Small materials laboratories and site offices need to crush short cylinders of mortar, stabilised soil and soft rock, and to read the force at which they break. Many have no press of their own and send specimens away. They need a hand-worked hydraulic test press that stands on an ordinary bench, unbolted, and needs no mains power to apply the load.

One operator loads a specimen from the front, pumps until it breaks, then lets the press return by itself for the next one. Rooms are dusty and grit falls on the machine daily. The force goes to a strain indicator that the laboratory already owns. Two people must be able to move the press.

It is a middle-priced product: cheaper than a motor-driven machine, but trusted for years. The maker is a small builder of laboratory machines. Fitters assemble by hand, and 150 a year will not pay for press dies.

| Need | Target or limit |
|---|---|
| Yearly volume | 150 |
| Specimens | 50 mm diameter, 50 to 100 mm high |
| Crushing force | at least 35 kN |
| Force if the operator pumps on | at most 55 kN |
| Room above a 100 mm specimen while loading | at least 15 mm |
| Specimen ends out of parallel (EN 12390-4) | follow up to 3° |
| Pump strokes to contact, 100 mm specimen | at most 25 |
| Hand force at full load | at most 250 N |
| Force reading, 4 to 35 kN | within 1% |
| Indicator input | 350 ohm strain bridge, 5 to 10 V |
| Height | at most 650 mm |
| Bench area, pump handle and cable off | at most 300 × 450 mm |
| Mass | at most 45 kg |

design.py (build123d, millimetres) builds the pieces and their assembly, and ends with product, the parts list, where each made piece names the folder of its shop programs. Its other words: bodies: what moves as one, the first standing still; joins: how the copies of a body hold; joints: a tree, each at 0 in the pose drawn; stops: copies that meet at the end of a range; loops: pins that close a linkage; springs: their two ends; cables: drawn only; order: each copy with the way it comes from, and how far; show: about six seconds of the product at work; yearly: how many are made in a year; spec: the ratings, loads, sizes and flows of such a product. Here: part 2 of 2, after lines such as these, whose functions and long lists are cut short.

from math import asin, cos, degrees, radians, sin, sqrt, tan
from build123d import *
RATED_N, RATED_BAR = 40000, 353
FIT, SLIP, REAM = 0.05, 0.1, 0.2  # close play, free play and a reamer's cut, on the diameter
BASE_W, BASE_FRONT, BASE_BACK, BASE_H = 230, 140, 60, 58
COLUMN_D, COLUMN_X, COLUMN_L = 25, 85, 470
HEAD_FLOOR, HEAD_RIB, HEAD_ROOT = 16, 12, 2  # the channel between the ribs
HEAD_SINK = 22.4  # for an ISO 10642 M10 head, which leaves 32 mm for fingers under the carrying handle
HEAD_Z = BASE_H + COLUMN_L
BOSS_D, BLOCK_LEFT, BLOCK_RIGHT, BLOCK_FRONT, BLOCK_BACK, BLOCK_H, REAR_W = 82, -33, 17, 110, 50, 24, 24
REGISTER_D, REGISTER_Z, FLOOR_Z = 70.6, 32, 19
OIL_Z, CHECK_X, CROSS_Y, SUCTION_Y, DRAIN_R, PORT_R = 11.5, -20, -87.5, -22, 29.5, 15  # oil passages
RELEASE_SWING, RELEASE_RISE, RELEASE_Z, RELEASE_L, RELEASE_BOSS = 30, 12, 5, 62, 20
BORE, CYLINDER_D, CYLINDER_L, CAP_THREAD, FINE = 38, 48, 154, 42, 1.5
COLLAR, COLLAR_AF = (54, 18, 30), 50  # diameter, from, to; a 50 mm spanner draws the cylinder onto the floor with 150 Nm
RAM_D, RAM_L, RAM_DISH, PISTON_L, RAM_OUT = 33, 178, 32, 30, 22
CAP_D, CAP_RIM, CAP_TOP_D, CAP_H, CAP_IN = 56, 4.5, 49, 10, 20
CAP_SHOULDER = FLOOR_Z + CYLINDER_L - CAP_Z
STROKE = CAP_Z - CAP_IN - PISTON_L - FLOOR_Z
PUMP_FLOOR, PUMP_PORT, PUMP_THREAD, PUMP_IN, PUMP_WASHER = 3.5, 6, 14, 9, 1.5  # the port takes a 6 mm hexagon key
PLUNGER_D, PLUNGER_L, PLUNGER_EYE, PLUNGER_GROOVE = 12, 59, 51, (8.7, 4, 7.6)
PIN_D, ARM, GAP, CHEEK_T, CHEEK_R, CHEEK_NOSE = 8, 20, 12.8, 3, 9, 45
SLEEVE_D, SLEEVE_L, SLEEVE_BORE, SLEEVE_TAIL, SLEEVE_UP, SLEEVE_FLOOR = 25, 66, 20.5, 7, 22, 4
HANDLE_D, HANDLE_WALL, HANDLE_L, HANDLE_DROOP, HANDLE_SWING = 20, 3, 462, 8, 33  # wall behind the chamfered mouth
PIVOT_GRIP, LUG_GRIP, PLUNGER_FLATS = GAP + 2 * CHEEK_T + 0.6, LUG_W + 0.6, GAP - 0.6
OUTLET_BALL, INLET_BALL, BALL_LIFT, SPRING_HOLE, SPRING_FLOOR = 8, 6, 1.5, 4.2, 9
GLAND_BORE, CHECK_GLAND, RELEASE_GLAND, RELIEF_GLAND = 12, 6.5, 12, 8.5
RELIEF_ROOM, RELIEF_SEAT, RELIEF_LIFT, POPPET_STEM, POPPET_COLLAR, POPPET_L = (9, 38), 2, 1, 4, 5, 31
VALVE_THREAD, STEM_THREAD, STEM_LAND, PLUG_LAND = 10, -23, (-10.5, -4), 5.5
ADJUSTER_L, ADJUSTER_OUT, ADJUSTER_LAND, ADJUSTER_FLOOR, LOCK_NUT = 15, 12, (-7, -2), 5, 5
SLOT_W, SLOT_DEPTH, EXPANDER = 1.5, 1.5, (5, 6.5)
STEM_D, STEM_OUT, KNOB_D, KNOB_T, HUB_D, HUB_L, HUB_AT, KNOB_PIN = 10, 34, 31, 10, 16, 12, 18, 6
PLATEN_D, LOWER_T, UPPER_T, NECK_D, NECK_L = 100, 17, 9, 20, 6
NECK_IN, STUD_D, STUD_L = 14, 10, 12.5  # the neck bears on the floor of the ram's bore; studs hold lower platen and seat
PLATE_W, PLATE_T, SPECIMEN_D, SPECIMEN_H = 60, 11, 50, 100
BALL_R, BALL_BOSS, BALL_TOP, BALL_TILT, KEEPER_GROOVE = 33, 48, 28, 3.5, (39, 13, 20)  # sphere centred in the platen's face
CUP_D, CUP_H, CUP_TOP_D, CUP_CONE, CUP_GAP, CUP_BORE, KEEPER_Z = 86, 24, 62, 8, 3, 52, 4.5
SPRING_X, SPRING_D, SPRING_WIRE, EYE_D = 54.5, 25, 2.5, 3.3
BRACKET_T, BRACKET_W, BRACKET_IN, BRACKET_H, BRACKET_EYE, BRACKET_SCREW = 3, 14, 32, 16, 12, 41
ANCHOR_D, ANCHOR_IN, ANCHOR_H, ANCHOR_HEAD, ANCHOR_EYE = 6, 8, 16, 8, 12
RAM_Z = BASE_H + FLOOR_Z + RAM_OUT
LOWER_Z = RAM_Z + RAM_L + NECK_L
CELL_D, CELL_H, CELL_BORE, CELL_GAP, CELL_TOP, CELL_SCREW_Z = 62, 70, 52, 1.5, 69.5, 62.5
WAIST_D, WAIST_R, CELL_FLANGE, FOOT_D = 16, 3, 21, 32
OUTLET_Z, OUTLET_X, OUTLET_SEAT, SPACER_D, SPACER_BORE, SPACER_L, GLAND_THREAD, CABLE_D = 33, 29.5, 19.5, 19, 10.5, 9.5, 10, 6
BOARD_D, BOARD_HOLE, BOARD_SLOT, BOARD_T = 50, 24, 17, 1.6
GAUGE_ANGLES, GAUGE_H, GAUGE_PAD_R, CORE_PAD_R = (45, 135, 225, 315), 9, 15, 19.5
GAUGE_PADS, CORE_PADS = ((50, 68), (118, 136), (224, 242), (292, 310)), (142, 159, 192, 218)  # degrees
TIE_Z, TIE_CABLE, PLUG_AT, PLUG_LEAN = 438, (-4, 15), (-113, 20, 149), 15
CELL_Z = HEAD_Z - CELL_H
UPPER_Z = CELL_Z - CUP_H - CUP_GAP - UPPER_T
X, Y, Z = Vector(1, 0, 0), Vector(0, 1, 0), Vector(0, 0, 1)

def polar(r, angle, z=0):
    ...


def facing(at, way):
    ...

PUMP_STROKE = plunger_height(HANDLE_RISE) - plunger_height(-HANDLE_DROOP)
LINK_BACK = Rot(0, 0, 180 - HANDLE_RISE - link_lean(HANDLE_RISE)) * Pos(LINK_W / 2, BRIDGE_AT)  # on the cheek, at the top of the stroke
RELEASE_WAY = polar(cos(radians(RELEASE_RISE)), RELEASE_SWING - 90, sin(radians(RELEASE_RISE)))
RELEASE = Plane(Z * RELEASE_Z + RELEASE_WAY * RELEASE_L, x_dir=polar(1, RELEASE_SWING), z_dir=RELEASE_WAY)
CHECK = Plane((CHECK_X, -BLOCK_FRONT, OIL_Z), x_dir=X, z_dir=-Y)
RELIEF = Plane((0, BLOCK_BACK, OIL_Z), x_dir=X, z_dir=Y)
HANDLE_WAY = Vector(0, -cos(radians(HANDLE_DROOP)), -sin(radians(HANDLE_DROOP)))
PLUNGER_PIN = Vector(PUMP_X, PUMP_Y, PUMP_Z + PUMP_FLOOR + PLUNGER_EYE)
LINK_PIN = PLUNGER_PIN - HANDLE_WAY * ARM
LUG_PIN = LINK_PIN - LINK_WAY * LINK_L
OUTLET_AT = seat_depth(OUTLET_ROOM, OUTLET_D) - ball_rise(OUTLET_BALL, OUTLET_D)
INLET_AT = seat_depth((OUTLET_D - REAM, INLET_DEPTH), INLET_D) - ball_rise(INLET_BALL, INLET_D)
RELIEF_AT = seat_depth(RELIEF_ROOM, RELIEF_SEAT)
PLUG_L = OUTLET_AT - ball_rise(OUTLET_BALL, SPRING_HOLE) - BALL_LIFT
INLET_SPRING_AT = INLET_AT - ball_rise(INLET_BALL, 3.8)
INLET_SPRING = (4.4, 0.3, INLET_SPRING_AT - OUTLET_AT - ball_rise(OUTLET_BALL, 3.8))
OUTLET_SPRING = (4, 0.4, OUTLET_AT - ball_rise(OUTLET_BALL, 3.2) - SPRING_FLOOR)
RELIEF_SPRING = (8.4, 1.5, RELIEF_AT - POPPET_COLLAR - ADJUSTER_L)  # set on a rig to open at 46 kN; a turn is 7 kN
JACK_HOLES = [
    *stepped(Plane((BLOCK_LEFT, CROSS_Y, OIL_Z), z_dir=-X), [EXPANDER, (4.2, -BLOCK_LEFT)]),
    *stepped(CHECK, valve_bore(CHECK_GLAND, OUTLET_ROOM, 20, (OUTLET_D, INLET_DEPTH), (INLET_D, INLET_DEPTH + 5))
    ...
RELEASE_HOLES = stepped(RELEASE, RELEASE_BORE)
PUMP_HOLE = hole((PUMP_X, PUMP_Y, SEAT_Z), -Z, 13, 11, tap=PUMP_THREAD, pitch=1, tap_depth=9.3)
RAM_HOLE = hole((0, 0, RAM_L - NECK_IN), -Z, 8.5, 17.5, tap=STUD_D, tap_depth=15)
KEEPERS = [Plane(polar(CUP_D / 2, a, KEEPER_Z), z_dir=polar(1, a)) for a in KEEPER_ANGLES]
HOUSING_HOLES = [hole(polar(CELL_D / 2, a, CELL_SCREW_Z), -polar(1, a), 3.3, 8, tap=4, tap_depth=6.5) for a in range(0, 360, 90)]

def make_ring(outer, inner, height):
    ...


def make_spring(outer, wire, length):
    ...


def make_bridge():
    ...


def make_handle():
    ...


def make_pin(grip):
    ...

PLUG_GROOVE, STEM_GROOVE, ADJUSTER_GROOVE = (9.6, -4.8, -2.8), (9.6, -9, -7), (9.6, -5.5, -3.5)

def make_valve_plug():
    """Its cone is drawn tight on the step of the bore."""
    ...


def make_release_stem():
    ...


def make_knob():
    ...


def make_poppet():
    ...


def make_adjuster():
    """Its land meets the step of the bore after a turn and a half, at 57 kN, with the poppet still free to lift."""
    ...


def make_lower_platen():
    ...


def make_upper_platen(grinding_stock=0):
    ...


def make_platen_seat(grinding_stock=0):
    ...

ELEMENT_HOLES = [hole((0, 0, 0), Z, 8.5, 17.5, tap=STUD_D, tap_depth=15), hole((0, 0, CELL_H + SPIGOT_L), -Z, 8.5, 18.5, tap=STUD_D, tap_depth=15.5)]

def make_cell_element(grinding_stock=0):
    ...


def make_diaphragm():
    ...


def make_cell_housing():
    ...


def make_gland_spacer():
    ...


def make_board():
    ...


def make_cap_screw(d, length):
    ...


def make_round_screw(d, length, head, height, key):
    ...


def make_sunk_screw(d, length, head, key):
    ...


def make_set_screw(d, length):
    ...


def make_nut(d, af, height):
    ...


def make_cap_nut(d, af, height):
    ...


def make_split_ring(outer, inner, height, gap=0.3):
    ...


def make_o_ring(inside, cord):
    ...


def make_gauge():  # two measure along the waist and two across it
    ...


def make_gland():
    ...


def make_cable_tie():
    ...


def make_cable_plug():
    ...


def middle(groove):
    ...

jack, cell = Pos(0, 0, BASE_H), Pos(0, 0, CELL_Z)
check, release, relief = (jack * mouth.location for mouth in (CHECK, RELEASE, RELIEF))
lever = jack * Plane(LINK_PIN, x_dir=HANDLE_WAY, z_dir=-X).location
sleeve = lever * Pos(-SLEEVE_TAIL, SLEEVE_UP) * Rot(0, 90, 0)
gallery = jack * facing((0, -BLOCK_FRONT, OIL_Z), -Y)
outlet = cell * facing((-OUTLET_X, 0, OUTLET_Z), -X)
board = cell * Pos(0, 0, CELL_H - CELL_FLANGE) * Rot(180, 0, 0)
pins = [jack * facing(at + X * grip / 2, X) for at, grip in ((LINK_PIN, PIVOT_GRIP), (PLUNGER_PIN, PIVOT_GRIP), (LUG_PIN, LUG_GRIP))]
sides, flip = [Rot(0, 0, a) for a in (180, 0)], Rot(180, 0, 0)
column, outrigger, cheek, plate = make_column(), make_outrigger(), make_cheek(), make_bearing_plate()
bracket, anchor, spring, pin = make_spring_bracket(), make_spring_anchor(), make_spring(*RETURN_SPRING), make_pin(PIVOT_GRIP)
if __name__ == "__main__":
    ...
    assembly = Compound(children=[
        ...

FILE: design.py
        *[lever * Pos(0, 0, z) * cheek for z in (GAP / 2, -GAP / 2 - CHEEK_T)],  # Socket cheek
        lever * LINK_BACK * Rot(0, 90, 0) * make_bridge(),  # Socket bridge-1
        sleeve * Pos(0, 0, SLEEVE_FLOOR) * make_handle(),  # Handle-1
        *[place * pin for place in pins[:2]],  # Pivot pin

        pins[2] * make_pin(LUG_GRIP),  # Lug pin-1
        *[place * Pos(0, 0, -grip - 0.725) * make_split_ring(12, 6, 0.7, 5.3) for place, grip in zip(pins, (PIVOT_GRIP, PIVOT_GRIP, LUG_GRIP))],  # Clip
        check * Pos(0, 0, -INLET_AT) * Sphere(INLET_BALL / 2),  # Inlet ball-1
        check * Pos(0, 0, -INLET_SPRING_AT) * make_spring(*INLET_SPRING),  # Inlet spring-1
        check * Pos(0, 0, -OUTLET_AT) * Sphere(OUTLET_BALL / 2),  # Outlet ball-1
        check * Pos(0, 0, -SPRING_FLOOR) * flip * make_spring(*OUTLET_SPRING),  # Outlet spring-1
        check * make_valve_plug(),  # Valve plug-1
        gallery * make_ring(12, 8.2, 1),  # Gallery washer-1
        gallery * Pos(0, 0, 1) * make_round_screw(8, 12, 14, 4.4, 5),  # Gallery screw-1
        jack * facing((BLOCK_LEFT + EXPANDER[1], CROSS_Y, OIL_Z), -X) * make_ring(EXPANDER[0], 0, 5.5),  # Passage plug-1
        release * make_release_stem(),  # Release stem-1
        release * Pos(0, 0, middle(STEM_GROOVE)) * make_o_ring(9.3, 1.5),  # Valve seal-1
        release * Pos(0, 0, HUB_AT) * make_knob(),  # Release knob-1
        release * Pos(-HUB_D / 2 + 1, 0, HUB_AT + KNOB_PIN) * Rot(0, 90, 0) * make_split_ring(3, 1.8, 14),  # Knob pin-1
        relief * Pos(0, 0, -RELIEF_AT) * make_poppet(),  # Relief poppet-1
        relief * Pos(0, 0, POPPET_COLLAR - RELIEF_AT) * make_spring(*RELIEF_SPRING),  # Relief spring-1
        relief * make_adjuster(),  # Relief adjuster-1
        relief * make_nut(VALVE_THREAD, 16, LOCK_NUT),  # Relief lock nut-1
        relief * Pos(0, 0, LOCK_NUT) * make_cap_nut(VALVE_THREAD, 16, 20),  # Relief cap nut-1
        relief * Pos(0, 0, middle(ADJUSTER_GROOVE)) * make_o_ring(9.3, 1.5),  # Valve seal-2
        check * Pos(0, 0, middle(PLUG_GROOVE)) * make_o_ring(9.3, 1.5),  # Valve seal-3
        Pos(0, 0, LOWER_Z) * make_lower_platen(),  # Lower platen-1
        *[side * Pos(0, 0, LOWER_Z) * bracket for side in sides],  # Spring bracket
        *[side * Pos(BRACKET_SCREW, 0, LOWER_Z - BRACKET_T) * flip * make_cap_screw(4, 10) for side in sides],  # Bracket screw
        *[side * Pos(SPRING_X, 0, BASE_H) * anchor for side in sides],  # Spring anchor
        *[side * Pos(SPRING_X, 0, BASE_H) * Rot(0, 0, 30) * make_nut(5, 8, 4.7) for side in sides],  # Anchor nut

        *[side * Pos(SPRING_X, 0, BASE_H + ANCHOR_EYE) * spring for side in sides],  # Return spring
        *[place * plate for place in (Pos(0, 0, LOWER_Z + LOWER_T), Pos(0, 0, UPPER_Z) * flip)],  # Bearing plate
        Pos(0, 0, LOWER_Z + LOWER_T + PLATE_T) * make_ring(SPECIMEN_D, 0, SPECIMEN_H),  # Specimen-1
        Pos(0, 0, UPPER_Z) * make_upper_platen(),  # Upper platen-1
        Pos(0, 0, CELL_Z - CUP_H) * make_platen_seat(),  # Platen seat-1
        *[Pos(0, 0, CELL_Z - CUP_H) * mouth.location * make_round_screw(4, 22, 7.6, 2.2, 2.5) for mouth in KEEPERS],  # Keeper screw
        cell * make_cell_element(),  # Cell element-1
        Pos(0, 0, HEAD_Z + HEAD_FLOOR) * make_sunk_screw(STUD_D, 25, HEAD_SINK, 6),  # Cell screw-1
        cell * make_cell_housing(),  # Cell housing-1
        cell * Pos(0, 0, CELL_GAP) * make_diaphragm(),  # Cell diaphragm-1
        *[cell * facing(h["at"] + h["along"] * FIT / 2, -h["along"]) * make_set_screw(4, 5) for h in HOUSING_HOLES],  # Housing screw
        *[cell * Pos(0, 0, CELL_H / 2) * Rot(0, 0, -a - 22) * make_gauge() for a in GAUGE_ANGLES],  # Strain gauge
        board * make_board(),  # Bridge board-1
        outlet * make_gland_spacer(),  # Gland spacer-1
        outlet * Pos(0, 0, SPACER_L) * make_gland(),  # Cable gland-1
        Pos(-COLUMN_X, 0, TIE_Z) * make_cable_tie(),  # Cable tie-1
        Pos(PLUG_AT) * Rot(0, PLUG_LEAN, 0) * make_cable_plug(),  # Cable plug-1
    ])


def made(folder, material, finish, **more):
    return dict(folder=folder, material=material, finish=finish, **more)


def bought(name, finish=None, **more):
    return dict(bought=name, **more) | ({"finish": finish} if finish else {})


def thread(male, d, pitch, start, end):
    """A thread between two heights on the z axis, or between two points."""
    return {"male": male, "d": d, "pitch": pitch, "from": Z * start if isinstance(start, (int, float)) else start,
            "to": Z * end if isinstance(end, (int, float)) else end}


def tapped(holes):
    return [thread(False, h["tap"], h.get("pitch", round(h["tap"] - h["d"], 2)), h["at"], h["at"] + h["along"] * h["tap_depth"]) for h in holes if "tap" in h]


def copies(name, count):
    return [f"{name}-{n + 1}" for n in range(count)]


def put(names, way=None, travel=40, **more):
    return {"put": [names] if isinstance(names, str) else names, **({"from": way, "travel": travel} if way else {}), **more}


def group(name, *steps):
    return {"group": name, "steps": list(steps)}


def joint(name, kind, on, moves, at, axis, span=None, **more):
    return {"name": name, "type": kind, "on": on, "moves": moves, "at": at, "axis": axis, **({"range": span} if span else {}), **more}


def on_jack(point):
    return Z * BASE_H + point


def inside(mouth, depth):
    return on_jack(mouth.origin - mouth.z_dir * depth)


def on_cell(r, angle, z):
    """Angles count as on the board, which hangs face down."""
    return polar(r, -angle, CELL_Z + z)


GREEN, BLACK, ZINC = "#00a58c paint", "blackened steel", "zinc steel"
S235, S355, C45, ALLOY, FREE, WIRE = ("mild steel S235", "structural steel S355", "steel C45", "alloy steel 42CrMo4",
                                      "free-cutting steel 11SMnPb30", "spring steel")
NBR = dict(finish="black rubber", material="rubber NBR")  # 70 Shore A on the ram, which must slide easily; 90 elsewhere
COPPER = dict(finish="copper", material="copper")  # annealed
PAD_Z, TIE = CELL_H - CELL_FLANGE - BOARD_T, Vector(TIE_CABLE[0] - COLUMN_X, TIE_CABLE[1], TIE_Z)
CABLE_END = Vector(4 - OUTLET_X, 0, CELL_Z + OUTLET_Z)
RAM_RANGE = [-RAM_OUT, STROKE - RAM_OUT]

product = {
    "name": "Hand-pumped 40 kN compression tester",
    "yearly": 150,
    "pieces": {
        "Base": made("base", S235, GREEN),
        "Column": made("column", C45, ZINC),
        "Crosshead": made("crosshead", S355, GREEN),
        "Carrying handle": made("carrying_handle", "stainless steel 304", "stainless steel"),
        "Outrigger": made("outrigger", S235, ZINC),
        "Nameplate": made("nameplate", "aluminium 5052-H32", "black paint"),
        "Jack base": made("jack_base", "ductile iron", GREEN, threads=tapped(JACK_HOLES + RELEASE_HOLES + [PUMP_HOLE]) + [
            thread(False, CYLINDER_D, FINE, REGISTER_Z, FLOOR_Z + 4.5)]),
        "Cylinder": made("cylinder", S355, "steel", threads=[
            thread(True, CYLINDER_D, FINE, 2, COLLAR[1] - 3), thread(False, CAP_THREAD, FINE, CYLINDER_L, CYLINDER_L - 16)]),
        "Ram": made("ram", ALLOY, "chrome", threads=tapped([RAM_HOLE])),
        "Reservoir shell": made("reservoir_shell", "steel DC01", GREEN),
        "Shell gasket": made("shell_gasket", "rubber NBR", "#00a58c rubber"),  # both gaskets and the filler plug are painted over with the jack
        "Cap gasket": made("cap_gasket", "rubber NBR", "#00a58c rubber"),
        "Cap": made("cap", "ductile iron", GREEN, threads=[thread(True, CAP_THREAD, FINE, -CAP_IN, CAP_SHOULDER - 3)]),
        "Pump body": made("pump_body", C45, GREEN, threads=[thread(True, PUMP_THREAD, 1, -PUMP_IN, -2)]),
        "Plunger": made("plunger", ALLOY, "steel"),
        "Link": made("link", S355, GREEN),
        "Socket sleeve": made("socket_sleeve", S355, GREEN),
        "Socket cheek": made("socket_cheek", S355, GREEN),
        "Socket bridge": made("socket_bridge", S355, GREEN),
        "Handle": made("handle", S355, "chrome"),
        "Pivot pin": made("pivot_pin", ALLOY, GREEN),
        "Lug pin": made("lug_pin", ALLOY, GREEN),
        "Valve plug": made("valve_plug", FREE, GREEN, threads=[thread(True, VALVE_THREAD, 1, -PLUG_L, -CHECK_GLAND - 2)]),
        "Inlet spring": made("inlet_spring", WIRE, "steel"),
        "Outlet spring": made("outlet_spring", WIRE, "steel"),
        "Release stem": made("release_stem", ALLOY, BLACK, threads=[thread(True, VALVE_THREAD, 1, STEM_THREAD, STEM_LAND[0] - 2)]),
        "Release knob": made("release_knob", "aluminium 6061-T6", "aluminium"),
        "Relief poppet": made("relief_poppet", ALLOY, "steel"),
        "Relief spring": made("relief_spring", WIRE, "steel"),
        "Relief adjuster": made("relief_adjuster", FREE, BLACK, threads=[
            thread(True, VALVE_THREAD, 1, -ADJUSTER_L, ADJUSTER_LAND[0] - 2), thread(True, VALVE_THREAD, 1, ADJUSTER_OUT, ADJUSTER_LAND[1] + 2)]),
        "Lower platen": made("lower_platen", ALLOY, BLACK, threads=[thread(True, STUD_D, 1.5, -NECK_L - NECK_IN - STUD_L, -NECK_L - NECK_IN - 2.5)]),
        "Upper platen": made("upper_platen", "case-hardening steel 16MnCr5", BLACK),
        "Platen seat": made("platen_seat", C45, ZINC, threads=[thread(True, STUD_D, 1.5, CUP_H + STUD_L, CUP_H + 2.5)]),
        "Bearing plate": made("bearing_plate", "tool steel O1", "steel"),
        "Spring bracket": made("spring_bracket", S355, ZINC),
        "Spring anchor": made("spring_anchor", FREE, "nickel", threads=[thread(True, 5, 0.8, -ANCHOR_IN, 6.5)]),  # plated like the spring that hooks into it
        "Return spring": made("return_spring", WIRE, "nickel"),
        "Cell element": made("cell_element", ALLOY, "nickel", threads=tapped(ELEMENT_HOLES)),
        "Cell housing": made("cell_housing", S235, "#566a80 paint"),
        "Cell diaphragm": made("cell_diaphragm", "stainless spring steel 301", "stainless steel"),
        "Gland spacer": made("gland_spacer", FREE, "#3c4654 paint"),
        "Bridge board": made("bridge_board", "FR4", "green"),
        "Base screw": bought("ISO4762 M12x60", BLACK),  # class 12.9, drawn to 30 kN like the head screws
        "Head screw": bought("ISO4762 M12x40", BLACK),
        "Head washer": bought("ISO7089 M12"),
        "Grip screw": bought("ISO4762 M5x25", BLACK),
        "Grip washer": bought("ISO7089 M5"),
        "Outrigger screw": bought("ISO4762 M6x20", BLACK),
        "Outrigger washer": bought("ISO7089 M6"),
        "Nameplate screw": bought("ISO7045 M2x5"),
        "Jack screw": bought("ISO4762 M5x16", BLACK),
        "Bracket screw": bought("ISO4762 M4x10", BLACK),
        "Cell screw": bought("ISO10642 M10x25", BLACK),
        "Gallery screw": bought("ISO7380 M8x12", GREEN),
        "Passage plug": bought("ball expander sealing plug 5 x 5.5, 450 bar", "stainless steel", material="stainless steel 303"),
        "Keeper screw": bought("ISO7380 M4x22", ZINC),
        "Housing screw": bought("ISO4026 M4x5", BLACK),
        "Anchor nut": bought("ISO4032 M5"),
        "Relief lock nut": bought("ISO4035 M10x1"),
        "Relief cap nut": bought("DIN1587 M10x1"),
        "Knob pin": bought("ISO 8752 slotted spring pin 3 x 14", BLACK, material=WIRE),
        "Clip": bought("DIN6799 6"),
        "Inlet ball": bought("BALL 6"),
        "Outlet ball": bought("BALL 8"),
        "Piston seal": bought("ORING 32x3", **NBR),
        "Rod seal": bought("ORING 32.5x2", **NBR),
        "Plunger seal": bought("ORING 8.5x2", **NBR),
        "Valve seal": bought("ORING 9.3x1.5", **NBR),
        "Cylinder seal": bought("ORING 39x2", **NBR),
        "Piston backing ring": bought("split PTFE back-up ring 32.8 x 38 x 1.5", "white plastic", material="PTFE", flexible=True),
        "Plunger backing ring": bought("split PTFE back-up ring 8.7 x 12 x 1.2", "white plastic", material="PTFE", flexible=True),
        "Pump washer": bought("DIN 7603 A copper sealing ring 14 x 18", **COPPER),
        "Gallery washer": bought("DIN 7603 A copper sealing ring 8 x 12", **COPPER),
        "Filler plug": bought("rubber oil filler plug for an 8 mm hole", "#00a58c rubber", material="rubber NBR"),
        "Strain gauge": bought("foil strain gauge 350 ohm, factor 2, with two leads", "#c98a2b plastic", grams=0.05),
        "Cable gland": bought("nickel-plated brass cable gland M10x1, long thread, for 6 mm cable", "nickel", material="brass C360",
                              threads=[thread(True, GLAND_THREAD, 1, 0, -14)]),
        "Cable tie": bought("nylon cable tie 2.5 x 140", "white plastic", material="PA6", flexible=True),
        "Cable plug": bought("7-pin metal circular plug for strain bridges, 10 V", "nickel", grams=45),  # the lead from here to the logger is left off
        "Specimen": bought("mortar test cylinder 50 x 100", "#d5d8d2 paint", grams=400, prop=True),
    },
    "bodies": {
        "frame": ["Base-1"],
        "ram": ["Ram-1", "Piston seal-1", "Piston backing ring-1", "Lower platen-1", *copies("Spring bracket", 2), *copies("Bracket screw", 2)],
        "link": ["Link-1"],
        "socket": ["Socket sleeve-1", *copies("Socket cheek", 2), "Socket bridge-1", *copies("Pivot pin", 2), *copies("Clip", 2)],  # the pins turn in cheeks and eyes alike
        "handle": ["Handle-1"],
        "plunger": ["Plunger-1", "Plunger seal-1", "Plunger backing ring-1"],
        "knob": ["Release stem-1", "Valve seal-1", "Release knob-1", "Knob pin-1"],
        "inlet ball": ["Inlet ball-1"],
        "outlet ball": ["Outlet ball-1"],
        "poppet": ["Relief poppet-1"],
        "upper platen": ["Upper platen-1"],
        "specimen": ["Specimen-1", *copies("Bearing plate", 2)],
        "plug": ["Cable plug-1"],
    },
    "joins": [
        *[[cheek, "Socket sleeve-1", "weld"] for cheek in copies("Socket cheek", 2)],  # MIG, along the outside of each cheek
        *[["Socket bridge-1", cheek, "weld"] for cheek in copies("Socket cheek", 2)],
        ["Knob pin-1", "Release knob-1", "press"],
        ["Passage plug-1", "Jack base-1", "press"],  # its ball is driven in and spreads the sleeve
        *[[gauge, "Cell element-1", "glue"] for gauge in copies("Strain gauge", 4)],  # oven-cured epoxy on the bare waist, then a coat of silicone
        ["Bridge board-1", "Cell element-1", "glue"],  # bedded in silicone
        ["Cell housing-1", "Cell element-1", "glue"],  # retaining compound fills and seals the seat
        *[["Cell diaphragm-1", name, "glue"] for name in ("Cell housing-1", "Cell element-1")],  # epoxy on both ledges and round both edges
        ["Cable tie-1", "Column-1", "tie"],  # its own pawl locks it
        ["Specimen-1", "Bearing plate-1", "rests"],
        ["Bearing plate-2", "Specimen-1", "rests"],
    ],
    "joints": [
        joint("lift", "slide", "frame", "ram", Z * RAM_Z, Z, RAM_RANGE, holds_by="load"),  # pumped oil lifts it and the shut valves hold it; it is free to turn
        joint("sway", "hinge", "frame", "link", on_jack(LUG_PIN), X),
        joint("pump", "hinge", "plunger", "socket", on_jack(PLUNGER_PIN), -X, [0, HANDLE_SWING], holds_by="hand"),
        joint("plunge", "slide", "frame", "plunger", on_jack(PLUNGER_PIN), Z),
        joint("handle", "slide", "socket", "handle", on_jack(LINK_PIN) + HANDLE_WAY.cross(-X) * -SLEEVE_UP, HANDLE_WAY, [0, SLEEVE_L], comes_out=True),
        joint("release", "screw", "frame", "knob", inside(RELEASE, 0), RELEASE_WAY, [0, 3960], pitch=1, comes_out=True),
        # inlet ball and poppet have no stop: the flow lifts each against its spring
        joint("inlet", "slide", "frame", "inlet ball", inside(CHECK, INLET_AT), -Y, [0, BALL_LIFT], holds_by="load"),
        joint("outlet", "slide", "frame", "outlet ball", inside(CHECK, OUTLET_AT), -Y, [0, BALL_LIFT], holds_by="load"),
        joint("relief", "slide", "frame", "poppet", inside(RELIEF, RELIEF_AT), Y, [0, RELIEF_LIFT], holds_by="load"),
        joint("align", "ball", "frame", "upper platen", Z * UPPER_Z, Z, [-BALL_TILT, BALL_TILT], holds_by="load"),  # unloaded, it hangs 1.5 mm lower on the keeper screws
        joint("load", "slide", "ram", "specimen", Z * (LOWER_Z + LOWER_T), -Y, [0, PLATEN_D], loose=True),
        joint("dangle", "ball", "frame", "plug", PLUG_AT, Z, slack=True),
    ],
    "loops": [{"between": ["link", "socket"], "at": on_jack(LINK_PIN), "axis": X}],
    "stops": [
        {"joint": "lift", "at": RAM_RANGE[0], "between": ["Ram-1", "Jack base-1"]},
        {"joint": "lift", "at": RAM_RANGE[1], "between": ["Ram-1", "Cap-1"]},  # further pumping opens the relief valve
        {"joint": "pump", "at": 0, "between": ["Plunger-1", "Pump body-1"]},
        {"joint": "pump", "at": HANDLE_SWING, "between": ["Socket bridge-1", "Link-1"]},
        {"joint": "release", "at": 0, "between": ["Release stem-1", "Jack base-1"]},
    ],
    "springs": [
        *[{"copy": name, "from": ["frame", (x, 0, BASE_H + ANCHOR_EYE)], "to": ["ram", (x, 0, LOWER_Z - BRACKET_EYE)]}
          for name, x in zip(copies("Return spring", 2), (-SPRING_X, SPRING_X))],
        {"copy": "Inlet spring-1", "from": ["inlet ball", inside(CHECK, INLET_SPRING_AT)], "to": ["outlet ball", inside(CHECK, INLET_SPRING_AT - INLET_SPRING[2])]},
        {"copy": "Outlet spring-1", "from": ["frame", inside(CHECK, SPRING_FLOOR)], "to": ["outlet ball", inside(CHECK, SPRING_FLOOR + OUTLET_SPRING[2])]},
        {"copy": "Relief spring-1", "from": ["poppet", inside(RELIEF, RELIEF_AT - POPPET_COLLAR)], "to": ["frame", inside(RELIEF, ADJUSTER_L)]},
    ],
    "cables": [  # screened cable, its four cores and the gauges' leads; the screen is left off
        {"d": CABLE_D, "finish": "black rubber", "through": [
            ["frame", CABLE_END, -X], ["frame", CABLE_END - X * 36, -X], ["frame", TIE + Vector(6, 1, 42), (-0.7, 0.3, -0.7)], ["frame", TIE, -Z],
            ["frame", (-107, 20, 296), (-0.08, 0, -1)], ["plug", PLUG_AT, (-0.15, 0, -1)]]},
        *[{"d": 1, "finish": f"{colour} plastic", "through": [["frame", CABLE_END + Y * (a - 180) / -15, X], ["frame", on_cell(CORE_PAD_R, a, PAD_Z), Z]]}
          for a, colour in zip(CORE_PADS, ("green", "red", "black", "white"))],
        *[{"d": 0.3, "finish": "copper", "through": [["frame", on_cell(WAIST_D / 2 + 0.3, gauge + side, CELL_H / 2 + 3), polar(1, -gauge, 0.5)],
                                                     ["frame", on_cell(GAUGE_PAD_R, pad, PAD_Z), Z]]}
          for gauge, pads in zip(GAUGE_ANGLES, GAUGE_PADS) for side, pad in zip((-10, 10), pads)],
    ],
    "order": [
        group("cheeks", put("Socket bridge-1"), put("Socket cheek-1", -X), put("Socket cheek-2", X)),
        group("socket", put("@cheeks"), put("Socket sleeve-1", Z)),
        group("valve plug", put("Valve plug-1"), put("Valve seal-3", Y), put("Outlet spring-1", Y)),
        group("adjuster", put("Relief adjuster-1"), put("Valve seal-2", Y)),
        group("release", put("Release stem-1"), put("Valve seal-1", -RELEASE_WAY), put("Release knob-1", RELEASE_WAY), put("Knob pin-1", RELEASE.x_dir)),
        group("ram", put("Ram-1"), put("Piston backing ring-1", -Z), put("Piston seal-1", -Z)),
        group("cylinder", put("@ram"), put("Cylinder-1", Z, 210), put("Cylinder seal-1", -Z)),  # the oiled piston seal enters at the foot and passes no thread
        group("plunger", put("Plunger-1"), put("Plunger backing ring-1", -Z), put("Plunger seal-1", -Z)),
        group("cap", put("Cap-1"), put("Rod seal-1", Z)),
        group("platen", put("Lower platen-1"), put(copies("Spring bracket", 2), -Z), put(copies("Bracket screw", 2), -Z)),
        *[group(f"anchor {n}", put(f"Spring anchor-{n}"), put(f"Anchor nut-{n}", -Z)) for n in (1, 2)],
        group("jack", put("Jack base-1"), put("Passage plug-1", -X), put("Gallery washer-1", -Y), put("Gallery screw-1", -Y),
              put("Inlet ball-1", -Y, 60), put("Inlet spring-1", -Y, 60), put("Outlet ball-1", -Y), put("@valve plug", -Y),
              put("Relief poppet-1", Y, 50), put("Relief spring-1", Y), put("@adjuster", Y), put("Relief lock nut-1", Y), put("Relief cap nut-1", Y),
              put("@cylinder", Z), put("Shell gasket-1", Z, 210), put("Reservoir shell-1", Z, 210),
              put("Cap gasket-1", Z, 60), put("@cap", Z, 70), put("Pump washer-1", Z), put("Pump body-1", Z), put("@plunger", Z, 50),
              put("Link-1", Z), put("Lug pin-1", X, 30), put("Clip-3", Z), put("@socket", Z), put(copies("Pivot pin", 2), X, 30),
              put(copies("Clip", 2), Z, 10), put("@platen", Z)),
        group("cell", put("Cell element-1"), *[put(name, polar(1, -a)) for name, a in zip(copies("Strain gauge", 4), GAUGE_ANGLES)],
              put("Bridge board-1", path=[-Z * 4, -X * 60]), put("Cell housing-1", -Z, 80),
              *[put(name, -h["along"]) for name, h in zip(copies("Housing screw", 4), HOUSING_HOLES)],
              put("Gland spacer-1", -X), put("Cable gland-1", -X),  # with sealant on the thread
              put("Cell diaphragm-1", -Z)),  # once the cable is soldered through the open end; the closed cell is calibrated against a reference cell
        group("head", put("Crosshead-1"), put("@cell", -Z), put("Cell screw-1", Z), put("Carrying handle-1", Z),
              put(copies("Grip washer", 2), -Y, 60), put(copies("Grip screw", 2), path=[-Z * 26, -Y * 60]), put("Platen seat-1", -Z),
              put("Upper platen-1", -Z),  # lapped into its seat and greased
              *[put(name, mouth.z_dir, 24) for name, mouth in zip(copies("Keeper screw", 4), KEEPERS)]),
        put("Base-1"), put(copies("Column", 2), Z), put(copies("Base screw", 2), -Z, 80),
        *[step for n, way in ((1, -X), (2, X)) for step in (
            put(f"Outrigger-{n}", way), put(copies("Outrigger washer", 4)[2 * n - 2:2 * n], way), put(copies("Outrigger screw", 4)[2 * n - 2:2 * n], way))],
        put("Nameplate-1", -Y), put(copies("Nameplate screw", 2), -Y), put("@anchor 1", Z), put("@anchor 2", Z),
        put("@jack", Z), put(copies("Jack screw", 2), path=[Z * 20, -Y * 60]), put(["Jack screw-3", "Jack screw-4"], path=[Z * 20, Y * 60]),
        put("@release", RELEASE_WAY), put("Filler plug-1", -Y),  # after 180 ml of ISO VG 32 oil
        put(copies("Return spring", 2), Y),  # stretched and hooked into anchor and bracket
        put("@head", Z), put(copies("Head washer", 2), Z), put(copies("Head screw", 2), Z, 60),
        put("Cable plug-1", -X), put("Cable tie-1", in_place="tied"), put("Handle-1", HANDLE_WAY, 70),

        *[put(name, -Y, PLATEN_D) for name in ("Bearing plate-1", "Specimen-1", "Bearing plate-2")],
    ],
    "spec": {
        "size": [None, None, 586], "grams": 40000, "volts": 10,  # the logger feeds the bridge
        "work": [{"drive": "pump", "by": "arm", "out": "plunge", "travel": round(PUMP_STROKE), "newtons": round(RATED_N * (PLUNGER_D / BORE)**2)}],
        "loads": [
            {"on": "Lower platen-1", "newtons": RATED_N, "way": -Z, "at": Z * (LOWER_Z + LOWER_T)},
            {"on": "Upper platen-1", "newtons": RATED_N, "way": Z, "at": Z * UPPER_Z},
            {"joint": "pump", "newtons": 350},
            *[{"in": name, "bar": RATED_BAR} for name in ("Cylinder-1", "Pump body-1")]],
        "flows": [
            {"of": "oil", "bar": RATED_BAR, "in": on_jack((CHECK_X, SUCTION_Y, REGISTER_Z - 3)), "out": on_jack((0, -PORT_R, FLOOR_Z - 2)),
             "open": {"inlet": BALL_LIFT, "outlet": BALL_LIFT}, "shut": {"inlet": 0, "outlet": 0}},
            *[{"of": "oil", "bar": RATED_BAR, "in": on_jack((0, -PORT_R, FLOOR_Z - 2)), "out": on_jack(polar(DRAIN_R, angle, REGISTER_Z - 3)),
               "open": {valve: lift}, "shut": {valve: 0}} for valve, lift, angle in (("release", 720, RELEASE_SWING - 90), ("relief", RELIEF_LIFT, 90))]],
    },
    "show": [
        {"move": {"release": 540}, "seconds": 0.6},
        {"move": {"lift": -RAM_OUT}, "seconds": 0.8},
        {"move": {"release": 0}, "seconds": 0.6},
        *[step for stroke in range(3, -1, -1) for step in (
            {"move": {"pump": HANDLE_SWING, "inlet": BALL_LIFT, "outlet": 0}, "seconds": 0.5},
            {"move": {"pump": 0, "inlet": 0, "outlet": BALL_LIFT * (stroke > 0), "lift": -RAM_OUT * stroke / 4}, "seconds": 0.6})],
    ],
}
